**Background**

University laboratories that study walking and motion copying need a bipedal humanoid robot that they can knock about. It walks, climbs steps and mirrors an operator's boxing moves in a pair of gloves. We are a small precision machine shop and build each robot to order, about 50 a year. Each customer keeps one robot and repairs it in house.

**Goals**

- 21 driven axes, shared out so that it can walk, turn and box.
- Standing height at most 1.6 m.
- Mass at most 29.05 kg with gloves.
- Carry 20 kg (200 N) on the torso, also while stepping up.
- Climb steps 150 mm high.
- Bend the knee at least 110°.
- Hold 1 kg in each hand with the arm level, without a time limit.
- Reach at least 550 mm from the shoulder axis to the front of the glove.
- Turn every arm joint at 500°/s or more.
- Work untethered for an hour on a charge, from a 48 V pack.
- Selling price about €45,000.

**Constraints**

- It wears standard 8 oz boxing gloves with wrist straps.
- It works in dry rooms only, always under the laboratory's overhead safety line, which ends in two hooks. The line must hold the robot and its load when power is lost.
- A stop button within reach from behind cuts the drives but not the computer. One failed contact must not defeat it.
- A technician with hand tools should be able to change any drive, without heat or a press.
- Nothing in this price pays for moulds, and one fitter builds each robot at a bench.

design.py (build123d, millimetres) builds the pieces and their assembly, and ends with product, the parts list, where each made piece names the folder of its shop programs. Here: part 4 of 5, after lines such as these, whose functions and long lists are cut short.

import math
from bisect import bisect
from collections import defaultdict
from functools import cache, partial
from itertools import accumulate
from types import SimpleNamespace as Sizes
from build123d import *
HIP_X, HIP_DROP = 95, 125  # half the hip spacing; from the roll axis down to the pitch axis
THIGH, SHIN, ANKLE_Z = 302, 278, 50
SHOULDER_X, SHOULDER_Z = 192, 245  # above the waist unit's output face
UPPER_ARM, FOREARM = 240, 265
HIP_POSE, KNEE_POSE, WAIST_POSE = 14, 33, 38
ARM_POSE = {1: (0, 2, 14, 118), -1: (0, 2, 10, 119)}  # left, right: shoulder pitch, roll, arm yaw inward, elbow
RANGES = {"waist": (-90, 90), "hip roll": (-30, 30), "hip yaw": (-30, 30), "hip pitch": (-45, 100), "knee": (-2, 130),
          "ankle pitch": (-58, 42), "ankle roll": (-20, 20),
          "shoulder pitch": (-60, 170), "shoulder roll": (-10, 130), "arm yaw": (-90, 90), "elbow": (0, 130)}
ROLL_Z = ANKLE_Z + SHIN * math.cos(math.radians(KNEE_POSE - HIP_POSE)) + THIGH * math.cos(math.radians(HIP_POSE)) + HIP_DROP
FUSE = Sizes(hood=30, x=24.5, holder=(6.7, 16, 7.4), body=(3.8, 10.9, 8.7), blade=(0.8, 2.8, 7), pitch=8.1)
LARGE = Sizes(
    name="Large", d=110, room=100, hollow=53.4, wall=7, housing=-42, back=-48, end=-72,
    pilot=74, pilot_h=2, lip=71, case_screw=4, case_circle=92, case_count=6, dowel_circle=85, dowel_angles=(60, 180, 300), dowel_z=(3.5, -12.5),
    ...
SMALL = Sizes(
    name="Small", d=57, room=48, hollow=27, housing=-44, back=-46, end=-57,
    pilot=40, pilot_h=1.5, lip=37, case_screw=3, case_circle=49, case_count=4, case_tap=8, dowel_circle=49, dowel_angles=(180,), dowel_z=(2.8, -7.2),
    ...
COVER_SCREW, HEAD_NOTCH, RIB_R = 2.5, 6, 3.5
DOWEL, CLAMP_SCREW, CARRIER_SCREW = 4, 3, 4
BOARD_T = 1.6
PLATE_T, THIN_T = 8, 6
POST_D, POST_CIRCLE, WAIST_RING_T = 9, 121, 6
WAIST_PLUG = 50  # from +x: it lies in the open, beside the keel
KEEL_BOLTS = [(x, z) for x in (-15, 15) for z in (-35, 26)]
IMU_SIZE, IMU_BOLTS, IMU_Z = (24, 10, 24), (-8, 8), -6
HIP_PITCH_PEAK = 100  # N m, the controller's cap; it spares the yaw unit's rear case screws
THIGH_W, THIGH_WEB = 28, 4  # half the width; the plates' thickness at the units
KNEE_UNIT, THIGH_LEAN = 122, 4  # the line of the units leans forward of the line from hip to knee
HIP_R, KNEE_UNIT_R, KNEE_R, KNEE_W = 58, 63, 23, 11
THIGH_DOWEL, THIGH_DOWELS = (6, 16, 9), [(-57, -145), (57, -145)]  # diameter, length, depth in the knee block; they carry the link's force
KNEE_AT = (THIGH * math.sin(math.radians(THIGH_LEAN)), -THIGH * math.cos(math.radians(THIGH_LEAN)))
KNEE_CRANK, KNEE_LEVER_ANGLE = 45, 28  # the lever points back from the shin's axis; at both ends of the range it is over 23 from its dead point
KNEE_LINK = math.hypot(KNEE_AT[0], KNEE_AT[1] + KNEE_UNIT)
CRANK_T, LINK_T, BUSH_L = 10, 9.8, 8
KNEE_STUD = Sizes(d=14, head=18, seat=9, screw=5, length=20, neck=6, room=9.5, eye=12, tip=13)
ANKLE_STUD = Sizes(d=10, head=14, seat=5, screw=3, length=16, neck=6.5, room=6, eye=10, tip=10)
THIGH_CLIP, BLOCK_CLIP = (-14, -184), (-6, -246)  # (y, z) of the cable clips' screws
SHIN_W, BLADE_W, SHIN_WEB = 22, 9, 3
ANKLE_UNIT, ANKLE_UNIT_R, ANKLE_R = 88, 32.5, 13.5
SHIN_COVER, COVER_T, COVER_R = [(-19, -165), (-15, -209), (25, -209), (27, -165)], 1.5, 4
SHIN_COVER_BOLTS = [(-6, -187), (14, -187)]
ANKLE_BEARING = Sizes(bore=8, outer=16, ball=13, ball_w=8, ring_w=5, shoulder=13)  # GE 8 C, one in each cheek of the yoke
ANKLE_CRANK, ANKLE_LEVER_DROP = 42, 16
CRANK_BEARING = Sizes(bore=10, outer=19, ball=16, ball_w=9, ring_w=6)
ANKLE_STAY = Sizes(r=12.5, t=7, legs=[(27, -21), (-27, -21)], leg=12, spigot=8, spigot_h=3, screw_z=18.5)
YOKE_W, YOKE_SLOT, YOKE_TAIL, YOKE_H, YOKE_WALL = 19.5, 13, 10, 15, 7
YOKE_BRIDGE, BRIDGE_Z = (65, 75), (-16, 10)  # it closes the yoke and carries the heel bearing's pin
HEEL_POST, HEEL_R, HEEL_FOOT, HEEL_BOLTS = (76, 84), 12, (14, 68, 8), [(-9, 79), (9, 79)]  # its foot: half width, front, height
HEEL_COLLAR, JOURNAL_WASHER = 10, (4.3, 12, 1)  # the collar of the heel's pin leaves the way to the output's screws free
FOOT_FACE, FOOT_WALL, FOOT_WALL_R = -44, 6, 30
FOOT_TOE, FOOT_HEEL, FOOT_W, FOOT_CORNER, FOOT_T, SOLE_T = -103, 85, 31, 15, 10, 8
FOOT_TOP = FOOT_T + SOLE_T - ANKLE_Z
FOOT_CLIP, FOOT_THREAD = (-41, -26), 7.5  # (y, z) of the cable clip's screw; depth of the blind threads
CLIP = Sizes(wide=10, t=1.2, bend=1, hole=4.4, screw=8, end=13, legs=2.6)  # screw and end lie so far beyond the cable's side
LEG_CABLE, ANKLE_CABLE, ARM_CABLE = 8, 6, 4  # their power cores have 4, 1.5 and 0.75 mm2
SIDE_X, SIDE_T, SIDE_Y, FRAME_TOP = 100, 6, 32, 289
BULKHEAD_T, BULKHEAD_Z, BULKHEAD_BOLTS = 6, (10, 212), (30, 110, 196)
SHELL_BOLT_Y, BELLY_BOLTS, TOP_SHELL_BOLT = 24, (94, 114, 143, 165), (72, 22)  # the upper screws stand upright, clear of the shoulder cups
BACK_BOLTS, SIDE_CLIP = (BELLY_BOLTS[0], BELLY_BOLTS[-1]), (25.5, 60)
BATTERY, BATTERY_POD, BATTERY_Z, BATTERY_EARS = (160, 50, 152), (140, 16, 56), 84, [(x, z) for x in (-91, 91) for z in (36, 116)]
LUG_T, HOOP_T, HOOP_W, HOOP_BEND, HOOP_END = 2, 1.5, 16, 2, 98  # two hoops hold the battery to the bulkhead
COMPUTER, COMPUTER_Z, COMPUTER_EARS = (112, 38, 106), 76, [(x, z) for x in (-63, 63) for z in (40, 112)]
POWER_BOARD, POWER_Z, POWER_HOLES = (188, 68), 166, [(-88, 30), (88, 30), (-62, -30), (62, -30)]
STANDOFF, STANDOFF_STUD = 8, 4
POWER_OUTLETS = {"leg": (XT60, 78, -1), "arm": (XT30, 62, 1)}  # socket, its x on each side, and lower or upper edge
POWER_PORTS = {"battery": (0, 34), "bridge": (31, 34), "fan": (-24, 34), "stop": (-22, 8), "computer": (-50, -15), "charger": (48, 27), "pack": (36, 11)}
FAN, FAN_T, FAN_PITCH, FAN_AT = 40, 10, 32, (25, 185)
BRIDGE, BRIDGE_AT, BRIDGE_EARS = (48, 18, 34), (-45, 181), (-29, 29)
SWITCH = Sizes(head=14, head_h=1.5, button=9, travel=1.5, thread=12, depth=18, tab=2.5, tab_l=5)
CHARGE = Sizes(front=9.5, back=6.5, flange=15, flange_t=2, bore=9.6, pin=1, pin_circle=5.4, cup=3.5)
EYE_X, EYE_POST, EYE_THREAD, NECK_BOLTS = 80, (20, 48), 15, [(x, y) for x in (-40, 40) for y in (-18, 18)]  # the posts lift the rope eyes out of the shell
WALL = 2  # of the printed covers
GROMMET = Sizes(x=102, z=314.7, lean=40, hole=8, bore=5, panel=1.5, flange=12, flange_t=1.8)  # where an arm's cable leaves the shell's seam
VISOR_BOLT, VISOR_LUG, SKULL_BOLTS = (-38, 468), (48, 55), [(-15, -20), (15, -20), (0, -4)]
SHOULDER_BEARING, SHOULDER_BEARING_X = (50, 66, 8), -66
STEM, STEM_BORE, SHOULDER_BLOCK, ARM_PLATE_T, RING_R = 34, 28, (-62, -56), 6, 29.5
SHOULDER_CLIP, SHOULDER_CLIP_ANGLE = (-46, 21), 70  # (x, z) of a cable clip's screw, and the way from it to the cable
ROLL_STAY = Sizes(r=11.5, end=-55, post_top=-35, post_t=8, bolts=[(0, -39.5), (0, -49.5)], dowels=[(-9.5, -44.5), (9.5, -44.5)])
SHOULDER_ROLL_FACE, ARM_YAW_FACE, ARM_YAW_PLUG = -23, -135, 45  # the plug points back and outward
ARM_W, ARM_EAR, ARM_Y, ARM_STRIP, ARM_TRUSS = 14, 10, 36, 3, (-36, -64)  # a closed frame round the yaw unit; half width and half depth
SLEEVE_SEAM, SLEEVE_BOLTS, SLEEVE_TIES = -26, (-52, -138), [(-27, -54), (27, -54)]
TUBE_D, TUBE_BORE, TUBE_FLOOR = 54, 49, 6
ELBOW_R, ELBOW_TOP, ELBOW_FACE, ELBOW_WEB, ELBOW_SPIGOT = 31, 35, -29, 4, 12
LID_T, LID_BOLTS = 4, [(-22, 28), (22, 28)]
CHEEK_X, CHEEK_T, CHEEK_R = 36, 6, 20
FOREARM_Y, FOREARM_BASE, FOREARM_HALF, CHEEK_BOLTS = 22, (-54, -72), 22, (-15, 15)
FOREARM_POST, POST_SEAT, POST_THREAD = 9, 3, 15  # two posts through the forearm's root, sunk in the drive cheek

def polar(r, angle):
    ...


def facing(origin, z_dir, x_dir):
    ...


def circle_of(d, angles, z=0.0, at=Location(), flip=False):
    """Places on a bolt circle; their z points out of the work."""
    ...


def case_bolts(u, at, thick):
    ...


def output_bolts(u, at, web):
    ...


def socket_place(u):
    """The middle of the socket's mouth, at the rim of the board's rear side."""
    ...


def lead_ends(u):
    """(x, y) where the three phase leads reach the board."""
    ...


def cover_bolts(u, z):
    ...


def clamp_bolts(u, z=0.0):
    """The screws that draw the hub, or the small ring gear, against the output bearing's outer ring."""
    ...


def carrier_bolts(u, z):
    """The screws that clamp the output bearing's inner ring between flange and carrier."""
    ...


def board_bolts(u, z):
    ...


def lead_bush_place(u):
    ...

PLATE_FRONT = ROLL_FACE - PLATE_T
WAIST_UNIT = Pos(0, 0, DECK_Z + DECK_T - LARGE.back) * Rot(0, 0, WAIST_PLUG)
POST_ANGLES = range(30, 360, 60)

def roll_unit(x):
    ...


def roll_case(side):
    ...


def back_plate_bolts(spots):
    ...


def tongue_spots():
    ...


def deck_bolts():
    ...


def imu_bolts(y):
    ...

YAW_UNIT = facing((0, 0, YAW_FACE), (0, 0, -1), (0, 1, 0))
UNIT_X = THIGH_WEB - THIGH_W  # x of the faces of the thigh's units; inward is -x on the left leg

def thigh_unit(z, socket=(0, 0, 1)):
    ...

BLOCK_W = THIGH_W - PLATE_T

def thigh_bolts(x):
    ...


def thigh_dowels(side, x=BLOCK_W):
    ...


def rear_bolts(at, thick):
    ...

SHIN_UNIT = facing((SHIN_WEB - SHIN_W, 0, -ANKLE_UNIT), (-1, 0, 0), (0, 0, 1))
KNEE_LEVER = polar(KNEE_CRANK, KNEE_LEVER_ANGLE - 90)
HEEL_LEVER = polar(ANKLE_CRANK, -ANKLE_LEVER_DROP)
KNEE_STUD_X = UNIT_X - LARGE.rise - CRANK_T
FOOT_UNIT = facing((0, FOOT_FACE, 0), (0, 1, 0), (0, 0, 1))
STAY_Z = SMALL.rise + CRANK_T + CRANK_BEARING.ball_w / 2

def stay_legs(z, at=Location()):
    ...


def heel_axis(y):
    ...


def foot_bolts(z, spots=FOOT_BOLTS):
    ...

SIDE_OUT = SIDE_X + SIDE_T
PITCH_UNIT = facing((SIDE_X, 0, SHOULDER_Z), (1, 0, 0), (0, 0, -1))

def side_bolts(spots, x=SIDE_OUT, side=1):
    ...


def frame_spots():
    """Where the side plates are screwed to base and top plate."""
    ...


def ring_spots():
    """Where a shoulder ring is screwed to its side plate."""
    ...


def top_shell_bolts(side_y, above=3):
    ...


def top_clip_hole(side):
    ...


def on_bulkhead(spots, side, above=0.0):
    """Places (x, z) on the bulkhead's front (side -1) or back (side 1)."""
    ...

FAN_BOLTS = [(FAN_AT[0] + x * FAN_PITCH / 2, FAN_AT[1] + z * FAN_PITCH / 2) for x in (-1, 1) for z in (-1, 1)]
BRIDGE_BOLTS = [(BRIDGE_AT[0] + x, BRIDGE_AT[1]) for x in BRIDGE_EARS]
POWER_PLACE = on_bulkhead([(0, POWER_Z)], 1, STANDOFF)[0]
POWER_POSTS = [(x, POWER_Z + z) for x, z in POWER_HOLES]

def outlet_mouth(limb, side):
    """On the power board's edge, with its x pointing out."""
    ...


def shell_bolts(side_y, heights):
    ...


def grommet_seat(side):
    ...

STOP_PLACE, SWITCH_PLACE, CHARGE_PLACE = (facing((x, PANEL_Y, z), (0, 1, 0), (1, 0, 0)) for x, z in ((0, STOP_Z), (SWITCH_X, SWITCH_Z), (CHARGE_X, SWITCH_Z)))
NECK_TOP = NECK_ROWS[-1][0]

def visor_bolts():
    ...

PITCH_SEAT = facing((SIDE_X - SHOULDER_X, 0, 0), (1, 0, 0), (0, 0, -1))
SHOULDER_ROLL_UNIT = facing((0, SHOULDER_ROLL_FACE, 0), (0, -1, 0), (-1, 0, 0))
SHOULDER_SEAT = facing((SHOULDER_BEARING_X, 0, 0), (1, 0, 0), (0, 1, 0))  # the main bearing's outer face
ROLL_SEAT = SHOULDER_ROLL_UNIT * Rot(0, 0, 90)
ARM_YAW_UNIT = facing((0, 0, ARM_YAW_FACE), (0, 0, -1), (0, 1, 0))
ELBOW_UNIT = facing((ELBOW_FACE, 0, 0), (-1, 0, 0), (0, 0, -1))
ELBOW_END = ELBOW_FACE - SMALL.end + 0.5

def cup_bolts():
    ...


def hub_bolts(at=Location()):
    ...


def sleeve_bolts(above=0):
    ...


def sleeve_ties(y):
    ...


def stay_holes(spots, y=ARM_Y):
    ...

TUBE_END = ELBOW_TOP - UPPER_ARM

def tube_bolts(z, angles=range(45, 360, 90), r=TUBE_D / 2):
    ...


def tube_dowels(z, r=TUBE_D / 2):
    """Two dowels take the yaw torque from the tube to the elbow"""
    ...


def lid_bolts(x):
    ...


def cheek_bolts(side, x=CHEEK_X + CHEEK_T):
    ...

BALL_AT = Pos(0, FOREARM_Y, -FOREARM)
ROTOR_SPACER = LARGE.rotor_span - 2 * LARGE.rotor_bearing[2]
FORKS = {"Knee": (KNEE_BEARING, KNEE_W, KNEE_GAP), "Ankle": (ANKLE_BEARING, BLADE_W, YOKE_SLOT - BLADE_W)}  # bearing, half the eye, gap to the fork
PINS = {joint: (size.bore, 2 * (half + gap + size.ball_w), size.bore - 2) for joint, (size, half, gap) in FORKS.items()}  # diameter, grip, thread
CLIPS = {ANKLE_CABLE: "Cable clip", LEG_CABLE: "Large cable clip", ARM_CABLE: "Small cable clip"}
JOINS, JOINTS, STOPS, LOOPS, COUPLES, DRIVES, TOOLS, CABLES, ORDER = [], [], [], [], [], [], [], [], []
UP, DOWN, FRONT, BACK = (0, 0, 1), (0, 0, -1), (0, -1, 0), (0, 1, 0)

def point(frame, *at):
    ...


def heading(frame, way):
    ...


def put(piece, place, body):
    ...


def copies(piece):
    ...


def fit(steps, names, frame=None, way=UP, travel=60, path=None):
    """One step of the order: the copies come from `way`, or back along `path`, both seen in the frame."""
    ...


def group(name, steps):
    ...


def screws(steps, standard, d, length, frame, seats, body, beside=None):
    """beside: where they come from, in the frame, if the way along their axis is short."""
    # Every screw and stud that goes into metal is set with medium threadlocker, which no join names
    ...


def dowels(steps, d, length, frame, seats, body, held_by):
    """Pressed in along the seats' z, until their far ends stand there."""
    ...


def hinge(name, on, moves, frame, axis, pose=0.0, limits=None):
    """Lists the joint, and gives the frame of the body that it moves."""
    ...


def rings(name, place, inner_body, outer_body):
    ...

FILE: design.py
def drive_unit(u, joint, case, output, on, out, geared=None, cap=None):
    """Builds a unit aside, with its case on one body and its flange on another. geared: the hinge that the flange turns, if a link lies between."""
    n, rotor, carrier, steps, aside = u.name, f"{joint} rotor", f"{joint} carrier", [], []
    housing = fit(steps, put(f"{n} housing", case, on))
    dowels(steps, DOWEL, round(u.dowel_z[0] - u.dowel_z[1]), case, circle_of(u.dowel_circle, u.dowel_angles, u.dowel_z[1]), on, housing)
    inner, outer = fit(steps, rings(f"{n} output bearing", case * Pos(0, 0, u.bearing_z - u.bearing[2]), out, on), case, DOWN, 50)
    ring, sun, first, last = put(f"{n} ring gear", case, on), put(f"{n} sun", case, rotor), put(f"{n} first carrier", case, carrier), put(f"{n} output carrier", output, out)
    if u is LARGE:  # the carrier's plate lies between bearing and hub
        fit(steps, last, case, DOWN, 60)
        hub = fit(steps, put("Stator hub", case, on), case, DOWN, 40)
    fit(steps, [ring, *[last] * (u is SMALL)], case, DOWN, 60)
    screws(steps, "ISO10642", CLAMP_SCREW, 12 if u is LARGE else 25, case, clamp_bolts(u), on)
    # The flange is pressed in against a three-finger anvil between the planets: the output carrier's plate lies on it, and backs the bearing's inner ring
    flange = fit(steps, put(f"{n} output flange", output, out), case, UP, 26)
    screws(steps, "ISO4762", CARRIER_SCREW, 16 if u is LARGE else 12, output, carrier_bolts(u, u.carrier_seat), out)
    fit(steps, [sun, first], case, DOWN, 60)
    stator, cover = put(f"{n} stator", case, on), put(f"{n} rear cover", case, on)
    bell = fit(aside, put(f"{n} rotor bell", case, rotor))
    magnets = fit(aside, put(f"{n} magnet ring", case, rotor), case, UP if u is LARGE else DOWN, 20)
    target = fit(aside, put(f"{n} encoder magnet", case * Pos(0, 0, u.target_z), rotor), case, DOWN, 5)
    front = case * Pos(0, 0, u.rotor_bearing_z - u.rotor_bearing[2])
    spindle = [fit(aside, rings(f"{n} rotor bearing", front, rotor, on), case, DOWN, 15)]
    if u is LARGE:  # a pair; their outer rings are bonded under a light preload
        fit(aside, put("Rotor spacer", front * Pos(0, 0, -ROTOR_SPACER), rotor), case, DOWN, 10)
        spindle.append(fit(aside, rings(f"{n} rotor bearing", case * Pos(0, 0, u.rotor_bearing_z - u.rotor_span), rotor, on), case, DOWN, 8))
        fit(steps, stator, case, DOWN, 32)
        JOINS.append([fit(steps, put("Gear cover", case, on), case, DOWN, 15), hub, "glue"])
    fit(steps, group(f"{joint} rotor", aside), case, DOWN, 30)
    aside = []
    fit(aside, cover)
    if u is LARGE:
        JOINS.extend([[fit(steps, put("Lead guard", case * Rot(0, 0, u.lead_angle), on), case, DOWN, 30), housing, "glue"], [ring, hub, "glue"],
                      [fit(aside, put("Lead bush", case * lead_bush_place(u), on), case, UP, 10), cover, "glue"]])
    else:
        fit(aside, stator, case, UP, 15)
    fit(steps, group(f"{joint} cover", aside), case, DOWN, 20)
    if u is LARGE:
        screws(steps, "ISO4762", COVER_SCREW, 8, case, cover_bolts(u, u.back + 3), on)
    aside = []
    board = fit(aside, put(f"{n} driver board", case * Pos(0, 0, u.board_z) * Rot(180, 0, 0), on))
    socket = fit(aside, put(u.link.socket, case * socket_place(u), on), case, DOWN, 5)  # its legs stand in the board's holes
    fit(steps, group(f"{joint} board", aside), case, DOWN, 8)
    if u is SMALL:
        screws(steps, "ISO4762", 2, 5, case, board_bolts(u, u.board_z - BOARD_T), on)
    cap = fit(steps, put(cap or f"{n} cap", case, on), case, DOWN, 20)
    if u is LARGE:
        screws(steps, "ISO4762", 3, 16, case, board_bolts(u, u.cap_seat), on)
        JOINS.append([fit(steps, put("Light pipe", case * Pos(*u.lamp, u.end - 0.3), on), case, DOWN, 16), cap, "press"])
    else:
        screws(steps, "ISO4762", COVER_SCREW, 16, case, cover_bolts(u, u.cap_seat), on)
    # "glue" is retaining compound on bearing rings, ring gear and gear cover, and epoxy on stator and magnets; the ring gear's lugs carry its torque
    JOINS.extend([[outer, housing, "press"], [inner, flange, "press"], [last, flange, "press"], [stator, hub if u is LARGE else cover, "glue"],
                  [magnets, bell, "glue"], [target, bell, "glue"], [sun, bell, "press"], [socket, board, "solder"],
                  *([pair[0], bell, "press"] for pair in spindle), *([pair[1], cover, "glue"] for pair in spindle)])
    driven = next(j for j in JOINTS if j["name"] == (geared or joint))
    sense = round(Vector(driven["axis"]).dot(Vector(heading(case, UP)))) * (1 if driven["on"] == on else -1)
    for body in (rotor, carrier):
        hinge(body, on, body, case, UP)
    COUPLES.append({"follows": carrier, "drive": driven["name"], "ratio": sense * (1 + u.ring_teeth / u.suns[1]), "between": [first, last], "unit": True})
    COUPLES.append({"follows": rotor, "drive": carrier, "ratio": 1 + u.ring_teeth / u.suns[0], "between": [sun, first], "unit": True})
    # Torques are the motor's times the ratio, less a tenth for the gears. A knee or ankle unit turns a crank, which turns its joint one to one.
    peak = HIP_PITCH_PEAK if joint.endswith("hip pitch") else u.peak
    DRIVES.append({"joint": joint, "by": [stator, magnets], "rated": u.rated, "peak": peak, "speed": u.speed, "brake": False})
    return Sizes(u=u, joint=joint, case=case, output=output, on=on, out=out, link=u.link, cap=cap, socket=socket, plug=case * socket_place(u), group=group(f"{joint} unit", steps))


def bolt_case(steps, unit, thick):
    length = {(4, 4): 10, (4, 6): 12, (4, 8): 14, (3, 3): 8, (3, 4): 10, (3, 6): 12}[unit.u.case_screw, thick]
    screws(steps, "ISO10642", unit.u.case_screw, length, unit.case, case_bolts(unit.u, Location(), thick), unit.on)


def bolt_output(steps, unit, web=None, standard="ISO4762", beside=None):
    u, web = unit.u, web or unit.u.out_web
    screws(steps, standard, u.out_screw, {2.8: 10, 4.5: 12, 4: 10, 6: 12, 10: 16}[round(web, 1)], unit.output, output_bolts(u, Location(), web), unit.out, beside)


def plug_in(steps, unit, *onward, fused=False):
    """The plug at a drive unit has a hood, which latches in the unit's cap."""
    whole = plug = put(unit.link.plug, unit.plug, unit.on)
    JOINS.append([plug, unit.socket, "press"])
    if unit.cap:
        aside = []
        fit(aside, plug)
        hood = fit(aside, put("Fuse hood" if fused else f"{unit.link.plug} hood", unit.plug, unit.on), unit.plug, (1, 0, 0), 20)
        JOINS.extend([[plug, hood, "glue"], [hood, unit.cap, "snap"]])
        if fused:
            holder, fuse = [fit(aside, put(piece, unit.plug * Pos(FUSE.x, 0, 0), unit.on), unit.plug, DOWN, 16) for piece in ("Fuse holder", "Ankle fuse")]
            JOINS.extend([[holder, hood, "glue"], [fuse, holder, "press"]])  # sprung contacts again: the fuse pulls out by hand
        whole = group(f"{unit.joint} plug", aside)
    fit(steps, whole, unit.plug, path=[(unit.link.nose[0] + 1, 0, 0), *onward])


def along_x(frame, x, y=0.0, z=0.0, way=1):
    return frame * facing((x, y, z), (way, 0, 0), (0, 1, 0))


def pin_fork(steps, joint, frame, s, fork, fork_body, eye_body):
    """A bearing is set in each cheek with retaining compound; pin and nut clamp both balls and their shims to the eye."""
    (size, half, gap), grip = FORKS[joint], PINS[joint][1]
    for side in (1, -1):
        fit(steps, put(f"{joint} shim", along_x(frame, side * half, way=side), eye_body), frame, (side, 0, 0), 20)
        pair = rings(f"{joint} bearing", along_x(frame, side * (grip - size.ball_w) / 2, way=side), eye_body, fork_body)
        JOINS.append([fit(steps, pair, frame, (side, 0, 0), 20)[1], fork, "glue"])
    fit(steps, put(f"{joint} pin", along_x(frame, s * grip / 2, way=s), eye_body), frame, (s, 0, 0), grip + 16)
    fit(steps, put(f"{joint} nut", along_x(frame, -s * grip / 2, way=-s), eye_body), frame, (-s, 0, 0), 16)


def clamp_ball(steps, face, body):
    """A screw and a washer on a spherical bearing's outer face hold its ball on the journal; without them it slides off."""
    fit(steps, put("Journal washer", face, body), face, UP, 10)
    screws(steps, "ISO7380", 4, 8, face, [Pos(0, 0, JOURNAL_WASHER[2])], body)


def parallelogram(steps, joint, side, stud, crank, lever, link_place, bodies):
    """A bushed link from a crank's tip to a lever of the same length. crank, lever: the frames of the two studs' seats."""
    aside, body = [], f"{side} {joint.lower()} link"
    hinge(body, bodies[0], body, crank, UP)
    LOOPS.append({"between": [body, bodies[1]], "at": point(lever, 0, 0, 0), "axis": heading(lever, UP)})
    link = fit(aside, put(f"{joint} link", link_place, body))
    for seat in (crank, lever):
        JOINS.append([fit(aside, put(f"{joint} bush", seat * Pos(0, 0, (CRANK_T - BUSH_L) / 2), body), seat, UP, 12), link, "press"])
    fit(steps, group(body, aside), crank, UP, 30)
    for seat, on in zip((crank, lever), bodies):
        fit(steps, put(f"{joint} stud", seat, on), seat, UP, 22)
        screws(steps, "ISO4762", stud.screw, stud.length, seat, [Pos(0, 0, stud.neck)], on)


def clip_on(steps, seat, d, body, length=8):
    """A clip for a cable of diameter d, which lies toward -x of its screw's seat. Gives the cable's frame."""
    place = seat * Pos(-d / 2 - CLIP.screw, 0, 0)
    fit(steps, put(CLIPS[d], place, body), place, UP, 10)
    screws(steps, "ISO7380", 4, length, seat, [Pos(0, 0, CLIP.legs)], body)
    return Sizes(on=body, axis=place * Pos(0, 0, d / 2 + CLIP.t))


def clip(steps, frame, s, x, screw, way, body, length=8, d=ANKLE_CABLE):
    """A cable clip on a face that looks outward at x, or inward at -x. way: from its screw (y, z) to the cable."""
    return clip_on(steps, frame * facing((s * abs(x), *screw), (math.copysign(1, s * x), 0, 0), (0, -way[0], -way[1])), d, body, length)


def leg(s, pelvis, main):
    """s is 1 for the left leg and -1 for the right. The pieces that both share are turned half round for the right."""
    side = "left" if s > 0 else "right"
    b = Sizes(**{key: f"{side} {key}".replace("_", " ") for key in ("hip", "yaw_bracket", "thigh", "knee_crank", "shin", "ankle_crank", "ankle", "foot")})
    turn, inward, outward = Rot(0, 0, 90 - 90 * s), (-s, 0, 0), (s, 0, 0)
    joint = lambda name, on, moves, frame, axis, pose=0: hinge(f"{side} {name}", on, moves, frame, axis, pose, RANGES.get(name))

    hip = joint("hip roll", "pelvis", b.hip, pelvis * Pos(s * HIP_X, 0, 0), (0, -s, 0))
    yawed = joint("hip yaw", b.hip, b.yaw_bracket, hip, (0, 0, s))
    thigh = joint("hip pitch", b.yaw_bracket, b.thigh, yawed * Pos(0, 0, -HIP_DROP), (-1, 0, 0), HIP_POSE)
    plates = thigh * Rot(-THIGH_LEAN, 0, 0)
    shin = joint("knee", b.thigh, b.shin, thigh * Pos(0, 0, -THIGH), (1, 0, 0), KNEE_POSE)
    ankle = joint("ankle pitch", b.shin, b.ankle, shin * Pos(0, 0, -SHIN), (-1, 0, 0), KNEE_POSE - HIP_POSE)
    foot = joint("ankle roll", b.ankle, b.foot, ankle, (0, s, 0))
    knee_crank = joint("knee crank", b.thigh, b.knee_crank, plates * Pos(0, 0, -KNEE_UNIT), (1, 0, 0), THIGH_LEAN + KNEE_POSE)
    ankle_crank = joint("ankle crank", b.shin, b.ankle_crank, shin * Pos(0, 0, -ANKLE_UNIT), (-1, 0, 0), KNEE_POSE - HIP_POSE)

    roll = drive_unit(LARGE, f"{side} hip roll", pelvis * roll_case(s), hip * roll_unit(0), "pelvis", b.hip)
    yaw = drive_unit(LARGE, f"{side} hip yaw", hip * YAW_UNIT * Rot(0, 0, s * 120), yawed * turn * YAW_UNIT, b.hip, b.yaw_bracket)
    pitch = drive_unit(LARGE, f"{side} hip pitch", plates * turn * thigh_unit(0) * Rot(0, 0, s * 120), yawed * turn * thigh_unit(-HIP_DROP), b.thigh, b.yaw_bracket)
    knee = drive_unit(LARGE, f"{side} knee", plates * turn * thigh_unit(-KNEE_UNIT) * Rot(0, 0, -s * 120), knee_crank * facing((s * UNIT_X, 0, 0), inward, (0, *KNEE_LEVER)),
                      b.thigh, b.knee_crank, f"{side} knee crank")
    toe = drive_unit(SMALL, f"{side} ankle pitch", shin * turn * SHIN_UNIT, ankle_crank * facing((s * (SHIN_WEB - SHIN_W), 0, 0), inward, (0, *HEEL_LEVER)),
                     b.shin, b.ankle_crank, f"{side} ankle crank")
    sway = drive_unit(SMALL, f"{side} ankle roll", foot * FOOT_UNIT, ankle * FOOT_UNIT, b.foot, b.ankle)

    steps = []
    plate = fit(steps, put("Foot plate", foot, b.foot))
    JOINS.append([fit(steps, put("Sole", foot * Pos(0, 0, -ANKLE_Z), b.foot), foot, DOWN, 10), plate, "glue"])
    fit(steps, put("Foot bracket", foot, b.foot), foot, UP, 10)
    screws(steps, "ISO10642", 4, 16, foot, foot_bolts(FOOT_TOP - FOOT_T), b.foot)
    fit(steps, sway.group, foot, FRONT, 70)
    bolt_case(steps, sway, FOOT_WALL)
    yoke = fit(steps, put("Ankle yoke", ankle, b.ankle), ankle, BACK, 10)
    bolt_output(steps, sway, beside=(0, 0, 50))
    pin = fit(steps, put("Heel pin", ankle * heel_axis(YOKE_BRIDGE[0]), b.ankle), ankle, BACK, 22)
    post = fit(steps, put("Heel post", foot, b.foot), foot, BACK, 20)
    screws(steps, "ISO10642", 4, 16, foot, foot_bolts(FOOT_TOP - FOOT_T, HEEL_BOLTS), b.foot)
    race = fit(steps, rings("Ankle bearing", ankle * heel_axis(sum(HEEL_POST) / 2), b.ankle, b.foot), foot, BACK, 12)[1]
    JOINS.extend([[pin, yoke, "press"], [race, post, "glue"]])
    clamp_ball(steps, ankle * heel_axis(HEEL_POST[1]), b.ankle)
    plug_in(steps, sway)
    clips = Sizes(foot=clip(steps, foot, s, FOOT_WALL_R, FOOT_CLIP, (0, 1), b.foot))
    lower = group(f"{side} foot", steps)

    steps = []
    bone = fit(steps, put(f"{side.title()} shin", shin, b.shin))
    for way in (-s, s):  # the outer cover's rear screw holds a cable clip too
        fit(steps, put("Shin cover", shin * Pos(way * (BLADE_W + COVER_T / 2) - COVER_T / 2, 0, 0), b.shin), shin, (way, 0, 0), 30)
        screws(steps, "ISO7380", 4, 8, shin, side_bolts(SHIN_COVER_BOLTS[:1 if way == s else 2], BLADE_W + COVER_T, way), b.shin)
    clips.shin = clip(steps, shin, s, BLADE_W + COVER_T, SHIN_COVER_BOLTS[1], (-1, 0), b.shin, 10)
    fit(steps, toe.group, shin, outward, 60)
    bolt_case(steps, toe, SHIN_WEB)
    fit(steps, put("Ankle crank", toe.output, b.ankle_crank), shin, inward, 10)
    bolt_output(steps, toe)
    seat = shin * facing((s * (SHIN_WEB - SHIN_W), 0, -ANKLE_UNIT), inward, (0, 0, s))
    stay = fit(steps, put("Ankle stay", seat, b.shin), shin, inward, 30)
    screws(steps, "ISO4762", 4, 25, seat, stay_legs(ANKLE_STAY.screw_z), b.shin)
    race = fit(steps, rings("Crank bearing", seat * Pos(0, 0, STAY_Z), b.ankle_crank, b.shin), shin, inward, 12)[1]
    JOINS.append([race, stay, "glue"])
    clamp_ball(steps, seat * Pos(0, 0, STAY_Z + CRANK_BEARING.ball_w / 2), b.ankle_crank)
    fit(steps, lower, foot, DOWN, 50)
    pin_fork(steps, "Ankle", ankle, s, yoke, b.ankle, b.shin)
    tip = toe.output * Pos(ANKLE_CRANK, 0, SMALL.rise + CRANK_T)
    link = Location(tip.position, shin.orientation) * Pos(-s * CRANK_T / 2, 0, 0) * turn
    parallelogram(steps, "Ankle", side, ANKLE_STUD, tip, along_x(ankle, -s * YOKE_W, *HEEL_LEVER, way=-s), link, (b.ankle_crank, b.ankle))
    lower = group(f"{side} lower leg", steps)

    steps = []
    block = fit(steps, put("Knee block", plates, b.thigh))
    for way in (1, -1):
        dowels(steps, *THIGH_DOWEL[:2], plates, thigh_dowels(way, BLOCK_W - THIGH_DOWEL[2]), b.thigh, block)
    STOPS.append({"joint": f"{side} knee", "at": RANGES["knee"][0] - KNEE_POSE, "between": [block, bone]})
    fit(steps, put("Inner thigh plate", plates * turn, b.thigh), plates, inward, 10)
    for unit in (pitch, knee):
        fit(steps, unit.group, plates, outward, 70)
        bolt_case(steps, unit, THIGH_WEB)
    fit(steps, put("Outer thigh plate", plates * turn, b.thigh), plates, outward, 35)
    screws(steps, "ISO7380", 4, 10, Location(), rear_bolts(pitch.case, THIGH_WEB) + rear_bolts(knee.case, THIGH_WEB), b.thigh)
    screws(steps, "ISO10642", 5, 55, plates * turn, thigh_bolts(THIGH_W), b.thigh)
    clips.thigh, clips.block = clip(steps, plates, s, THIGH_W, THIGH_CLIP, polar(1, 215), b.thigh), clip(steps, plates, s, KNEE_W, BLOCK_CLIP, (-1, 0), b.thigh)
    fit(steps, put("Knee crank", knee.output, b.knee_crank), plates, inward, 10)
    bolt_output(steps, knee)
    fit(steps, lower, thigh, DOWN, 70)
    pin_fork(steps, "Knee", shin, s, bone, b.shin, b.thigh)
    tip = knee.output * Pos(KNEE_CRANK, 0, LARGE.rise + CRANK_T)
    link = Location(tip.position, plates.orientation) * Rot(math.degrees(math.asin(KNEE_AT[0] / KNEE_LINK)), 0, 0) * Pos(-s * CRANK_T / 2, 0, 0)
    parallelogram(steps, "Knee", side, KNEE_STUD, tip, along_x(shin, s * KNEE_STUD_X, *KNEE_LEVER, way=-s), link, (b.knee_crank, b.shin))
    whole = group(f"{side} leg", steps)

    fit(main, roll.group, hip, BACK, 20)
    bolt_case(main, roll, PLATE_T)
    fit(main, put("Roll bracket", hip, b.hip), hip, FRONT, 150)
    bolt_output(main, roll)
    fit(main, yaw.group, hip, path=[(0, 0, 14), (s * 100, -100, 0)])
    bolt_case(main, yaw, THIN_T)
    fit(main, put("Yaw bracket", yawed * turn, b.yaw_bracket), hip, DOWN, 20)
    bolt_output(main, yaw)
    fit(main, whole, hip, outward, 130)
    bolt_output(main, pitch, beside=(0, s * 120, 0))
    for unit in (roll, yaw, pitch, knee, toe):
        plug_in(main, unit, fused=unit is knee)
    return Sizes(units=(roll, yaw, pitch, knee, toe, sway), bodies=b, clips=clips, hip=hip, plates=plates, shin=shin, foot=foot)

def arm(s, torso, ring, frame_steps, main):
    side = "left" if s > 0 else "right"
    b = Sizes(**{key: f"{side} {key}".replace("_", " ") for key in ("shoulder", "upper_arm", "elbow_link", "forearm")})
    turn, over, inward, outward = Rot(0, 0, 90 - 90 * s), Rot(0, 90 - 90 * s, 0), (-s, 0, 0), (s, 0, 0)
    joint = lambda name, on, moves, frame, axis, pose: hinge(f"{side} {name}", on, moves, frame, axis, pose, RANGES[name])
    shoulder = joint("shoulder pitch", "torso", b.shoulder, torso * Pos(s * SHOULDER_X, 0, SHOULDER_Z), (-1, 0, 0), ARM_POSE[s][0])
    upper = joint("shoulder roll", b.shoulder, b.upper_arm, shoulder, (0, -s, 0), ARM_POSE[s][1])
    twisted = joint("arm yaw", b.upper_arm, b.elbow_link, upper, (0, 0, -s), ARM_POSE[s][2])
    elbow = twisted * Pos(0, 0, -UPPER_ARM)
    fore = joint("elbow", b.elbow_link, b.forearm, elbow, (-1, 0, 0), ARM_POSE[s][3])

    pitch = drive_unit(SMALL, f"{side} shoulder pitch", torso * turn * PITCH_UNIT * Rot(0, 0, s * 90), shoulder * over * PITCH_SEAT, "torso", b.shoulder)
    roll = drive_unit(SMALL, f"{side} shoulder roll", shoulder * over * SHOULDER_ROLL_UNIT, upper * ROLL_SEAT, b.shoulder, b.upper_arm, cap="Roll cap")
    yaw = drive_unit(SMALL, f"{side} arm yaw", upper * ARM_YAW_UNIT * Rot(0, 0, s * ARM_YAW_PLUG), twisted * ARM_YAW_UNIT, b.upper_arm, b.elbow_link)
    bend = drive_unit(SMALL, f"{side} elbow", elbow * turn * ELBOW_UNIT, fore * turn * ELBOW_UNIT, b.elbow_link, b.forearm)
    fit(frame_steps, pitch.group, torso, path=[(-s * 12, 0, 0), (0, -70, 0)])
    bolt_case(frame_steps, pitch, SIDE_T)
    plug_in(frame_steps, pitch)

    steps = []
    fit(steps, put("Shoulder bracket", shoulder * over, b.shoulder))
    x, z = polar(1, SHOULDER_CLIP_ANGLE)
    cable_clip = clip_on(steps, shoulder * facing((s * SHOULDER_CLIP[0], SHOULDER_ROLL_FACE, SHOULDER_CLIP[1]), BACK, (-s * x, 0, -z)), ARM_CABLE, b.shoulder)
    fit(steps, put("Shoulder cup", shoulder * turn, b.shoulder), shoulder, inward, 70)
    screws(steps, "ISO10642", 3, 8, shoulder * turn, cup_bolts(), b.shoulder)
    aside, seat = [], shoulder * over * SHOULDER_SEAT
    hub = fit(aside, put("Shoulder hub", seat, b.shoulder))
    inner, outer = fit(aside, rings("Shoulder bearing", seat * Pos(0, 0, -SHOULDER_BEARING[2]), b.shoulder, "torso"), seat, UP, 12)
    fit(steps, group(f"{side} shoulder hub", aside), seat, DOWN, 25)
    screws(steps, "ISO10642", 3, 16, seat, hub_bolts(), b.shoulder)
    fit(main, group(f"{side} shoulder", steps), shoulder, outward, 40)
    JOINS.extend([[inner, hub, "press"], [outer, ring, "glue"]])
    bolt_output(main, pitch)
    fit(main, roll.group, shoulder, path=[(0, 20, 0), (s * 80, 0, 0)])
    bolt_case(main, roll, ARM_PLATE_T)
    plug_in_first(roll)

    steps = []
    housing = fit(steps, put("Elbow housing", elbow * turn, b.elbow_link))
    fit(steps, bend.group, elbow, outward, 75)
    bolt_case(steps, bend, ELBOW_WEB)
    plug_in(steps, bend)
    lid = fit(steps, put("Elbow lid", elbow * turn, b.elbow_link), elbow, outward, 10)
    screws(steps, "ISO10642", 3, 10, elbow * turn, lid_bolts(ELBOW_END + LID_T), b.elbow_link)
    fit(steps, put(f"{side.title()} drive cheek", fore, b.forearm), elbow, inward, 10)
    bolt_output(steps, bend, CHEEK_T, "ISO7380")
    posts = fit(steps, [put("Forearm post", fore * seat, b.forearm) for seat in cheek_bolts(s, -CHEEK_X - POST_SEAT)], fore, outward, 10)
    screws(steps, "ISO7380", 5, 16, fore, cheek_bolts(-s), b.forearm)
    forearm = fit(steps, put("Forearm", fore, b.forearm), fore, outward, 80)
    JOINS.extend([post, forearm, "glue"] for post in posts)
    pair = fit(steps, rings("Elbow bearing", along_x(fore, s * CHEEK_X, way=s), b.elbow_link, b.forearm), elbow, outward, 10)
    idler = fit(steps, put("Idler cheek", fore * Pos((s - 1) * (CHEEK_X + CHEEK_T / 2), 0, 0), b.forearm), elbow, outward, 10)
    screws(steps, "ISO7380", 5, 16, fore, cheek_bolts(s), b.forearm)
    insert = fit(steps, put("Insert", fore * BALL_AT * Rot(180, 0, 0), b.forearm), fore, DOWN, 12)
    ball = fit(steps, put("Ball end", fore * BALL_AT, b.forearm), fore, DOWN, 40)
    screws(steps, "ISO4762", 6, 16, fore, [BALL_AT * Pos(0, 0, -8) * Rot(180, 0, 0)], b.forearm)
    JOINS.extend([[pair[0], lid, "press"], [pair[1], idler, "glue"], [insert, forearm, "press"]])  # the knurled insert is pushed in hot
    lower = group(f"{side} forearm", steps)

    steps = []
    bracket = fit(steps, put("Arm bracket", upper, b.upper_arm))
    dowels(steps, DOWEL, 10, upper, stay_holes(ROLL_STAY.dowels, ARM_Y - 6), b.upper_arm, bracket)
    fit(steps, yaw.group, upper, path=[(0, 0, 12), (s * 70, 0, 0)])
    bolt_case(steps, yaw, ARM_PLATE_T)
    plug_in(steps, yaw)
    fit(steps, put("Arm tube", twisted, b.elbow_link), upper, DOWN, 10)
    bolt_output(steps, yaw, TUBE_FLOOR, "ISO7380")
    fit(steps, lower, upper, DOWN, 20)
    for seat in tube_dowels(TUBE_END, TUBE_D / 2 - 8):
        dowels(steps, DOWEL, 8, twisted, [seat], b.elbow_link, housing)
    for seat in tube_bolts(TUBE_END):
        screws(steps, "ISO7380", 3, 8, twisted, [seat], b.elbow_link)
    fit(main, group(f"{side} arm", steps), upper, path=[(0, -5, 0), (s * 100, 0, 0)])
    bolt_output(main, roll, ARM_EAR, "ISO7380")
    stay, rear = fit(main, put("Roll stay", upper, b.upper_arm), upper, BACK, 10), ARM_Y + ANKLE_BEARING.ring_w
    screws(main, "ISO10642", 4, 12, upper, stay_holes(ROLL_STAY.bolts, rear), b.upper_arm)
    inner, outer = fit(main, rings("Ankle bearing", upper * heel_axis((ARM_Y + rear) / 2), b.shoulder, b.upper_arm), upper, BACK, 12)  # the same size as the ankle's
    JOINS.extend([[inner, roll.cap, "glue"], [outer, stay, "glue"]])
    fit(main, put(f"{side.title()} sleeve front", upper, b.upper_arm), upper, FRONT, 50)
    screws(main, "ISO4762", 3, 8, upper, sleeve_bolts(3), b.upper_arm)
    fit(main, put(f"{side.title()} sleeve back", upper, b.upper_arm), upper, BACK, 110)
    screws(main, "TAPPING", 2.9, 13, upper, sleeve_ties(SLEEVE_SEAM - 3), b.upper_arm)
    glove = fit(main, put(f"{side.title()} glove", fore * Pos(0, FOREARM_Y, 0), b.forearm), fore, DOWN, 170)
    JOINS.append([glove, ball, "clamp"])  # its padding grips the ball, and a hook-and-loop strap closes the cuff
    TOOLS.append({"on": ball, "at": point(fore * BALL_AT, 0, 0, 0), "payload_kg": 1})
    return Sizes(units=(pitch, roll, yaw, bend), bodies=b, clip=cable_clip, shoulder=shoulder, upper=upper, elbow=elbow)


def plug_in_first(unit):
    """For a plug that the cover round the unit would hide: it goes in while the unit is still on the bench."""
    built = next(step for step in ORDER if "@" + step.get("group", "") == unit.group)
    plug_in(built["steps"], unit)
    ORDER.insert(ORDER.index(built), ORDER.pop())


def robot():
    main, pelvis = [], Pos(0, 0, ROLL_Z)
    torso = hinge("waist", "pelvis", "torso", pelvis * WAIST_UNIT * Pos(0, 0, LARGE.rise) * Rot(0, 0, -WAIST_PLUG), UP, WAIST_POSE, RANGES["waist"])
    waist = drive_unit(LARGE, "waist", pelvis * WAIST_UNIT, torso * Pos(0, 0, -LARGE.rise), "pelvis", "torso")
    fit(main, put("Keel", pelvis, "pelvis"))
    fit(main, put("Inertial sensor", pelvis * Pos(0, PLATE_FRONT - 10, IMU_Z), "pelvis"), pelvis, path=[(0, -20, 0), (0, 0, 70)])
    screws(main, "ISO4762", 3, 16, pelvis, imu_bolts(PLATE_FRONT - 10 - IMU_SIZE[1]), "pelvis")
    fit(main, put("Back plate", pelvis, "pelvis"), pelvis, BACK, 10)
    screws(main, "ISO4762", 5, 16, pelvis, back_plate_bolts(KEEL_BOLTS), "pelvis")
    legs = {s: leg(s, pelvis, main) for s in (1, -1)}
    fit(main, put("Deck", pelvis, "pelvis"), pelvis, UP, 15)
    screws(main, "ISO10642", 4, 14, pelvis, deck_bolts(), "pelvis")
    screws(main, "ISO4762", 4, 16, pelvis, back_plate_bolts(tongue_spots()), "pelvis")
    fit(main, waist.group, pelvis, UP, 30)
    fit(main, [put("Waist post", place, "pelvis") for place in circle_of(POST_CIRCLE, POST_ANGLES, LARGE.back, waist.case)], pelvis, UP, 60)
    fit(main, put("Waist ring", waist.case, "pelvis"), pelvis, UP, 20)
    bolt_case(main, waist, WAIST_RING_T)
    screws(main, "ISO10642", 4, 60, waist.case, circle_of(POST_CIRCLE, POST_ANGLES, WAIST_RING_T), "pelvis")
    plug_in(main, waist, (25, -19, 0), (30, -35, 45))  # from above the hip, under the deck

    fit(main, put("Base plate", torso, "torso"), torso, UP, 10)
    bolt_output(main, waist, LARGE.out_web - 1.7)
    shoulder_rings = {}
    for s in (1, -1):
        steps, turned = [], torso * Rot(0, 0, 90 - 90 * s)
        fit(steps, put("Side plate", turned, "torso"))
        shoulder_rings[s] = fit(steps, put("Shoulder ring", turned, "torso"), torso, (s, 0, 0), 10)
        screws(steps, "ISO7380", 4, 12, turned, side_bolts(ring_spots(), -SIDE_X, -1), "torso")
        legs[s].clips.torso = clip(steps, torso, s, -SIDE_X, SIDE_CLIP, (-1, 0), "torso", d=LEG_CABLE)
        fit(main, group(f"{'left' if s > 0 else 'right'} side plate", steps), torso, (s, 0, 0), 10)
        screws(main, "ISO10642", 4, 12, torso, side_bolts(frame_spots()[0], SIDE_OUT, s), "torso")
    fit(main, put("Bulkhead", torso, "torso"), torso, FRONT, 50)
    steps, eyes = [], [torso * Pos(x, 0, FRAME_TOP) for x in (-EYE_X, EYE_X)]
    fit(steps, put("Top plate", torso, "torso"))
    fit(steps, [put("Rope post", place, "torso") for place in eyes], torso, UP, 10)
    screws(steps, "ISO4762", 6, 20, Location(), [place * Pos(0, 0, -PLATE_T) * Rot(180, 0, 0) for place in eyes], "torso")
    fit(steps, [put("Rope eye", place * Pos(0, 0, EYE_POST[1]), "torso") for place in eyes], torso, UP, 15)
    top_clips = {s: clip_on(steps, torso * top_clip_hole(s), ARM_CABLE, "torso") for s in (1, -1)}
    fit(main, group("top plate", steps), torso, UP, 20)
    for s in (1, -1):
        screws(main, "ISO10642", 3, 12, torso, side_bolts([(0, z) for z in BULKHEAD_BOLTS], SIDE_OUT, s), "torso")
        screws(main, "ISO10642", 4, 12, torso, side_bolts(frame_spots()[1], SIDE_OUT, s), "torso")
    fit(main, [put("Standoff", torso * place, "torso") for place in on_bulkhead(POWER_POSTS, 1)], torso, BACK, 8)
    steps, outlets = [], {}
    board = fit(steps, put("Power board", torso * POWER_PLACE, "torso"))
    for s in (1, -1):
        for limb, (link, *_) in POWER_OUTLETS.items():
            place = torso * POWER_PLACE * outlet_mouth(limb, -s) * Pos(0, 0, BOARD_T + link.body[2] / 2) * Rot(180, 0, 0)
            outlets[s, limb] = outlet = Sizes(on="torso", link=link, cap=None, plug=place, socket=fit(steps, put(link.socket, place, "torso"), torso, BACK, 10))
            JOINS.append([outlet.socket, board, "solder"])
    fit(main, group("power board", steps), torso, BACK, 50)
    screws(main, "ISO4762", 3, 6, torso, on_bulkhead(POWER_POSTS, 1, STANDOFF + BOARD_T), "torso")
    for piece, at, side, bolts, lug, length in (("Computer", (0, COMPUTER_Z), 1, COMPUTER_EARS, LUG_T, 6), ("Fan", FAN_AT, -1, FAN_BOLTS, FAN_T, 16), ("Bridge", BRIDGE_AT, -1, BRIDGE_BOLTS, LUG_T, 8)):
        fit(main, put(piece, torso * on_bulkhead([at], side)[0], "torso"), torso, (0, side, 0), 50)
        screws(main, "ISO4762", 3, length, torso, on_bulkhead(bolts, side, lug), "torso")
    fit(main, put("Battery", torso * on_bulkhead([(0, BATTERY_Z)], -1)[0], "torso"), torso, FRONT, 50)
    fit(main, [put("Battery hoop", torso * place, "torso") for place in on_bulkhead([(0, z) for _, z in BATTERY_EARS[:2]], -1)], torso, FRONT, 50)
    screws(main, "ISO4762", 4, 10, torso, on_bulkhead(BATTERY_EARS, -1, LUG_T + HOOP_T), "torso")
    for outlet in outlets.values():
        plug_in(main, outlet, (0, 0, -60))
    last = []
    arms = {s: arm(s, torso, shoulder_rings[s], main, last) for s in (1, -1)}

    fit(main, put("Neck", torso, "torso"), torso, UP, 40)
    screws(main, "ISO4762", 3, 10, torso, [Pos(x, y, FRAME_TOP + 4) for x, y in NECK_BOLTS], "torso")
    steps = []
    fit(steps, put("Back shell", torso, "torso"))
    fit(steps, [put(f"Stop button {part}", torso * STOP_PLACE, "torso") for part in ("body", "head")], torso, BACK, 20)
    for part in ("nut", "contacts"):
        fit(steps, put(f"Stop button {part}", torso * STOP_PLACE, "torso"), torso, FRONT, 110)
    switch, charge = torso * SWITCH_PLACE, torso * CHARGE_PLACE * Pos(0, 0, -WALL)
    fit(steps, [put("Switch body", switch, "torso"), put("Switch button", switch, "power button")], torso, BACK, 30)
    JOINTS.append({"name": "power button", "type": "slide", "on": "torso", "moves": "power button", "at": point(switch, 0, 0, SWITCH.head_h), "axis": heading(switch, DOWN), "range": [0, SWITCH.travel]})
    fit(steps, put("Switch nut", switch, "torso"), torso, FRONT, 110)
    fit(steps, put("Charging socket", charge, "torso"), torso, FRONT, 110)
    fit(steps, put("Charging socket nut", charge, "torso"), torso, BACK, 12)
    for shell, y, heights, top in ((group("back shell", steps), 1, BACK_BOLTS, True), (put("Chest shell", torso, "torso"), -1, (), True), (put("Belly shell", torso, "torso"), -1, BELLY_BOLTS, False)):
        fit(main, shell, torso, (0, y, 0), 130)
        if y > 0:
            fit(main, [put("Grommet", torso * grommet_seat(s), "torso") for s in (1, -1)], torso, FRONT, 60)
        for seats in filter(None, (*shell_bolts(y, heights).values(), top and top_shell_bolts(y))):
            screws(main, "ISO4762", 3, 8, torso, seats, "torso")
    fit(main, put("Skull", torso, "torso"), torso, UP, 60)
    screws(main, "TAPPING", 2.9, 9.5, torso, [Pos(x, y, NECK_TOP + 3) for x, y in SKULL_BOLTS], "torso")
    fit(main, put("Visor", torso, "torso"), torso, FRONT, 130)
    for seats in visor_bolts().values():
        screws(main, "TAPPING", 2.9, 9.5, torso, seats, "torso")
    ORDER.extend(main + last)
    harness(pelvis, torso, waist, outlets, legs, arms, top_clips)


# ================================================================ cables
BATTERY_TOP = BATTERY_Z + BATTERY[2] / 2


def via(body, frame, *spots, s=1):
    """Points that a cable passes, with the way it runs there if that is fixed. s = -1 mirrors them for the right side."""
    return [(body, Vector(point(frame, s * x, y, z)), Vector(heading(frame, (s * way[0], *way[1:]))) if way else None) for x, y, z, *way in spots]


def port(unit, side=0):
    """Where a cable leaves a plug's solder cups: at one of their sides, or at their end."""
    link = unit.link
    return via(unit.on, unit.plug, (link.tee, side * link.cups[1] / 2, 0, 0, side, 0) if side else (link.grip + link.cups[0], 0, 0, 1, 0, 0))


def fused(unit, way):
    """Where a cable leaves the fuse's holder in a hood, along x or y."""
    return via(unit.on, unit.plug, (FUSE.x + way[0] * FUSE.holder[0] / 2, way[1] * FUSE.holder[1] / 2, 0, *way, 0))


def clipped(clip, frame, way):
    """A cable's run through a clip, along a way of the frame."""
    along = 1 if Vector(heading(clip.axis, BACK)).dot(Vector(heading(frame, way))) > 0 else -1
    return via(clip.on, clip.axis, *((0, end * along * CLIP.wide / 2, 0, 0, along, 0) for end in (-1, 1)))


def cable(d, *runs, finish="black rubber"):
    """Both ends are given with the way in which the cable leaves them."""
    # Hoods and clips hold it; the other points say where it hangs as drawn, and its loops pay out as the joints turn
    nodes, through = sum(runs, []), []
    for k, (body, at, way) in enumerate(nodes):
        if way is None:
            back, ahead = at - nodes[k - 1][1], nodes[k + 1][1] - at
            way = (back / back.length ** 2 + ahead / ahead.length ** 2).normalized()
        through.append([body, [round(v, 2) for v in at], [round(v, 3) for v in (way if k < len(nodes) - 1 else -way)]])
    CABLES.append({"d": d, "finish": finish, "through": through})


def phase_leads(unit):
    """From the coils to the board; in a large unit they pass the rotor behind the lead guard."""
    u = unit.u
    for x, y in lead_ends(u):
        board = via(unit.on, unit.case, (x, y, u.board_z, 0, 0, 1))
        if u is SMALL:
            cable(u.lead_d, via(unit.on, unit.case, (x, y, u.stack[1] - u.coil, 0, 0, -1)), board, finish="copper")
            continue
        r, aside, _ = Vector(x, y).rotate(Axis.Z, -u.lead_angle)
        rim, front, rear, bend = u.lead_r, u.stack[0] + u.coil, u.lead_z, u.lead_bend
        cable(u.lead_d, via(unit.on, unit.case * Rot(0, 0, u.lead_angle) * Pos(0, aside, 0), (rim - 2 * bend, 0, front, 0, 0, 1), (rim - bend, 0, front + bend, 1, 0, 0),
                            (rim, 0, front, 0, 0, -1), (rim, 0, rear + bend, 0, 0, -1), (rim - bend, 0, rear, -1, 0, 0), (r + bend, 0, rear, -1, 0, 0), (r, 0, rear - bend, 0, 0, -1)),
              board, finish="copper")


def leg_cables(s, leg, outlet, pelvis, torso):
    roll, yaw, pitch, knee, toe, sway = leg.units
    b, at, clips = leg.bodies, partial(via, s=s), leg.clips
    cable(LEG_CABLE, port(outlet), clipped(clips.torso, torso, DOWN), at("torso", torso, (83, 28, 22), (60, 55, 4), (49, 70, -7)),
          at("pelvis", pelvis, *WAIST_LOOPS[s]), port(roll, s))
    cable(LEG_CABLE, port(roll, -s), at("pelvis", pelvis, (152, 130, 25), (171, 96, 6)), at(b.hip, leg.hip, (70, 46, 6)), port(yaw, -s))
    cable(LEG_CABLE, port(yaw), at(b.hip, leg.hip, (81, -33, 18), (98, -17, -2), (91, 14, -30), (83, 29, -46)), at(b.thigh, leg.plates, (69, 37, 59), (57, 52, 37), (46, 57, 12)), port(pitch, -s))
    cable(LEG_CABLE, port(pitch, s), at(b.thigh, leg.plates, (44, 28, -60), (82, 3, -92), (91, -23, -94), (78, -53, -98), (57, -61, -109)), port(knee, s))
    cable(2.4, port(knee), fused(knee, (-1, 0)), finish="red rubber")
    cable(ANKLE_CABLE, fused(knee, (0, -s)), clipped(clips.thigh, leg.plates, DOWN), at(b.thigh, leg.plates, (30, -8, -222), (29, 24, -256)), at(b.shin, leg.shin, (45, 12, 2)), port(toe))
    cable(ANKLE_CABLE, fused(knee, (1, 0)), at(b.thigh, leg.plates, (37, -69, -171), (33, -69, -187)), clipped(clips.block, leg.plates, DOWN),
          at(b.shin, leg.shin, (33, -40, -20), (36, -40, -90), (22, -10, -150)), clipped(clips.shin, leg.shin, DOWN),
          at(b.foot, leg.foot, (31, 8, 30), (35, -6, -5)), clipped(clips.foot, leg.foot, FRONT), at(b.foot, leg.foot, (40, -74, -6), (35, -92, 18)), port(sway, s))


def arm_cables(s, arm, outlet, top_clip, torso):
    pitch, roll, yaw, bend = arm.units
    b, at = arm.bodies, partial(via, s=s)
    cable(ARM_CABLE, port(outlet, -s), at("torso", torso, (90, 32, 205), (73, 56, 201), (46, 44, 215)), port(pitch, -s))
    grommet = via("torso", torso * grommet_seat(s), (0, 0, -GROMMET.panel - GROMMET.flange_t, *UP), (0, 0, GROMMET.flange_t, *UP))
    # The loop over the shoulder is long enough for 170 of pitch, and the one inside the sleeve for 130 of roll
    cable(ARM_CABLE, port(pitch, s), clipped(top_clip, torso, UP), at("torso", torso, (58, 47, 316), (86, 54, 304), (92, 26, 292), (91, 15, 294)), grommet,
          at(b.shoulder, arm.shoulder, (-75, 8, 85), (-59, 25, 91), (-34, 32, 92), (-17, -3, 99), (-40, -23, 94), (-54, -26, 80), (-59, -23, 54), (-58, -21, 44)),
          clipped(arm.clip, arm.shoulder, (s, 0, 0)), at(b.shoulder, arm.shoulder, (-28, -19, 27), (-11, -5, 35), (-20, 22, 32), (-27, 27, 22)), port(roll, -s))
    cable(ARM_CABLE, port(roll, s), at(b.upper_arm, arm.upper, (-31, 24, -24), (-29, 8, -45), (-27, -13, -64), (-30, -21, -96), (-33, -5, -106), (-33, 7, -103), (-31, 16, -95), (-24, 24, -85), (-16, 28, -81), (-7, 30, -80)), port(yaw, -s))
    cable(ARM_CABLE, port(yaw, s), at(b.upper_arm, arm.upper, (32, -7, -90), (27, -22, -130), (20, -29, -153)),
          at(b.elbow_link, arm.elbow, (30, -41, 74), (40, -46, 60), (42, -44, 44), (29, -38, 24), (22, -43, -11), (22, -28, -29)), port(bend, s))


WAIST_LOOPS = {1: [(-31, 97, 73), (-28, 114, 17), (4, 128, 9), (33, 135, 25), (56, 138, 41)], -1: [(64, 50, 79), (45, 66, 69), (0, 93, 45), (0, 129, 29), (29, 150, 33), (59, 147, 45)]}


def harness(pelvis, torso, waist, outlets, legs, arms, top_clips):
    for s in (1, -1):
        leg_cables(s, legs[s], outlets[s, "leg"], pelvis, torso)
        arm_cables(s, arms[s], outlets[s, "arm"], top_clips[s], torso)
    for unit in (waist, *legs[1].units, *legs[-1].units, *arms[1].units, *arms[-1].units):
        phase_leads(unit)
    cable(LEG_CABLE, port(legs[1].units[0]), via("pelvis", pelvis, (136, 116, 77), (121, 85, 83), (96, 64, 63), (64, 59, 39)), port(waist))
    cable(3, via("pelvis", waist.case, (LARGE.sensor[0] + 2.5, LARGE.sensor[1], LARGE.board_z - BOARD_T - 2.2, 1, 0, 0)), via("pelvis", pelvis, (19, 42, 29), (20, 42, 24), (9, 32, 2), (3, 35, -4), (-4, PLATE_FRONT - 10 - IMU_SIZE[1], IMU_Z, 0, -1, 0)))
    edge = lambda name, aside=0: via("torso", torso * POWER_PLACE * Pos(aside, 0, 0), (*POWER_PORTS[name], BOARD_T + 3.5, 0, 1, 0))
    upright = lambda name, aside=0: via("torso", torso * POWER_PLACE * Pos(aside, 0, 0), (*POWER_PORTS[name], BOARD_T + 7, 0, 0, 1))
    inside, front = partial(via, "torso", torso), -BULKHEAD_T / 2
    top, rear = POWER_Z + POWER_BOARD[1] / 2 + 5, BULKHEAD_T / 2 + STANDOFF + BOARD_T + 3.5
    for name, aside, d, y, z, finish in (("battery", 5.5, 6, -34, BATTERY_TOP, "red rubber"), ("battery", -5.5, 6, -34, BATTERY_TOP, "black rubber"),
                                         ("bridge", 0, 4, -17, BRIDGE_AT[1] + BRIDGE[2] / 2, "black rubber")):  # in an arch over the bulkhead
        x, r = -POWER_PORTS[name][0] - aside, (rear - y) / 2
        arch = [(x, y + r - r * cos, top + r * sin, 0, sin, cos) for cos, sin in (polar(1, a) for a in range(0, 180, 45))]
        cable(d, inside((x, y, z, 0, 0, 1), *arch), inside((x, rear, top, 0, 0, -1)), edge(name, aside), finish=finish)
    for aside, finish in ((1, "red rubber"), (-1, "black rubber")):
        x = -POWER_PORTS["fan"][0] - aside
        cable(1.4, inside((x, front - FAN_T / 2, FAN_AT[1] + FAN / 2, 0, 0, 1), (x, 4, 219, 0, 1, 0)), edge("fan", aside), finish=finish)
    tabs = partial(via, "torso", torso * STOP_PLACE)
    for side in (1, -1):  # each contact has its own pair, to its own relay
        for end in (1, -1):
            cable(1.4, upright("stop", -side * (2.5 + 1.25 * end)), inside((side * (3 + end) + 11, 50, 200 + 6 * end)), tabs((4.4 * side, 6.65 * end, -34, 0, 0, -1)), finish="red rubber")
    for side, finish in ((1, "red rubber"), (-1, "black rubber")):  # the button's leads go over the bulkhead to the battery
        cable(1.6, via("torso", torso * SWITCH_PLACE, (side * SWITCH.tab, 0, -SWITCH.depth - SWITCH.tab_l, 0, 0, -1)),
              inside(*((14 + side, y, z) for y, z in ((58, 208), (0, 230), (-38, 200))), (14 + side, -42, BATTERY_TOP, 0, 0, 1)), finish=finish)
        cable(1.6, via("torso", torso * CHARGE_PLACE, (side * CHARGE.pin_circle / 2, 0, -CHARGE.back - CHARGE.cup - WALL, 0, 0, -1)), upright("charger", -2 * side), finish=finish)
        cable(1.6, upright("pack", -2 * side), inside(*((2 * side - POWER_PORTS["pack"][0], y, z) for y, z in ((38, 196), (20, 233), (-20, 232), (-42, 200))), (2 * side - POWER_PORTS["pack"][0], -44, BATTERY_TOP, 0, 0, 1)), finish=finish)
    x = -POWER_PORTS["computer"][0]
    cable(4, upright("computer"), inside((x, 30.5, 146.3), (x, 35, 135, 0, 0, -1), (x, 35, COMPUTER_Z + COMPUTER[2] / 2, 0, 0, 1)))
    cable(4, inside((-COMPUTER[0] / 2, 18, 80, -1, 0, 0), (-74, 17, 80), (-87, 2, 84), (-88, -15, 110), (-91, -14, 172), (BRIDGE_AT[0] - BRIDGE[0] / 2, -14, 190, -1, 0, 0)), finish="blue rubber")


def moves(side, **turns):
    return {f"{side} {name.replace('_', ' ')}": angle for name, angle in turns.items()}


GUARD = dict(shoulder_pitch=25, shoulder_roll=5, arm_yaw=-5, elbow=0)
STAND = dict(hip_roll=0, hip_yaw=0, hip_pitch=0, knee=0, ankle_pitch=0, ankle_roll=0)
SHOW = [{"move": {"waist": -65, **moves("left", **GUARD), **moves("right", **GUARD)}, "seconds": 1},
        {"move": {"waist": -12, **moves("right", shoulder_pitch=88, shoulder_roll=10, arm_yaw=50, elbow=-108)}, "seconds": 0.6},
        {"move": {"waist": 5, **moves("right", **GUARD), **moves("left", shoulder_pitch=20, shoulder_roll=70, arm_yaw=-14, elbow=-30)}, "seconds": 0.8},
        {"move": {"waist": -80, **moves("left", shoulder_pitch=70, shoulder_roll=35, arm_yaw=45, elbow=-45)}, "seconds": 0.7},
        {"move": {"waist": -WAIST_POSE, **moves("left", **GUARD), **moves("right", hip_roll=6, hip_yaw=10, hip_pitch=58, knee=70, ankle_pitch=-40, ankle_roll=8)}, "seconds": 1},
        {"move": moves("right", **STAND), "seconds": 0.7},
        {"move": moves("left", hip_roll=22, hip_yaw=18, hip_pitch=36, knee=50, ankle_pitch=16, ankle_roll=-15), "seconds": 0.8},
        {"move": {"waist": 0, **moves("left", **STAND), **{name: 0 for side in ("left", "right") for name in moves(side, **GUARD)}}, "seconds": 0.9}]

if __name__ == "__main__":
    robot()
    assembly = Compound(children=[
        *copies("Large housing"),  # Large housing
        *copies("Large rear cover"),  # Large rear cover
        *copies("Large cap"),  # Large cap
        *copies("Large output flange"),  # Large output flange
        *copies("Large rotor bell"),  # Large rotor bell
        *copies("Large driver board"),  # Large driver board
        *copies("Large stator"),  # Large stator
        *copies("Large magnet ring"),  # Large magnet ring
        *copies("Large ring gear"),  # Large ring gear
        *copies("Large sun"),  # Large sun
        *copies("Large first carrier"),  # Large first carrier
        *copies("Large output carrier"),  # Large output carrier
        *copies("Large output bearing inner ring"),  # Large output bearing inner ring
        *copies("Large output bearing outer ring"),  # Large output bearing outer ring
        *copies("Large encoder magnet"),  # Large encoder magnet
        *copies("Large plug hood"),  # Large plug hood
        *copies("Small housing"),  # Small housing
        *copies("Small rear cover"),  # Small rear cover
        *copies("Small cap"),  # Small cap
        *copies("Small output flange"),  # Small output flange
        *copies("Small rotor bell"),  # Small rotor bell
        *copies("Small driver board"),  # Small driver board
        *copies("Small stator"),  # Small stator
        *copies("Small magnet ring"),  # Small magnet ring
        *copies("Small ring gear"),  # Small ring gear
        *copies("Small sun"),  # Small sun
        *copies("Small first carrier"),  # Small first carrier
        *copies("Small output carrier"),  # Small output carrier
        *copies("Small output bearing inner ring"),  # Small output bearing inner ring
        *copies("Small output bearing outer ring"),  # Small output bearing outer ring
        *copies("Small encoder magnet"),  # Small encoder magnet
        *copies("Plug hood"),  # Plug hood
        *copies("Stator hub"),  # Stator hub
        *copies("Gear cover"),  # Gear cover
        *copies("Lead guard"),  # Lead guard
        *copies("Large rotor bearing inner ring"),  # Large rotor bearing inner ring
        *copies("Large rotor bearing outer ring"),  # Large rotor bearing outer ring
        *copies("Small rotor bearing inner ring"),  # Small rotor bearing inner ring
        *copies("Small rotor bearing outer ring"),  # Small rotor bearing outer ring
        *copies("Rotor spacer"),  # Rotor spacer
        *copies("Lead bush"),  # Lead bush
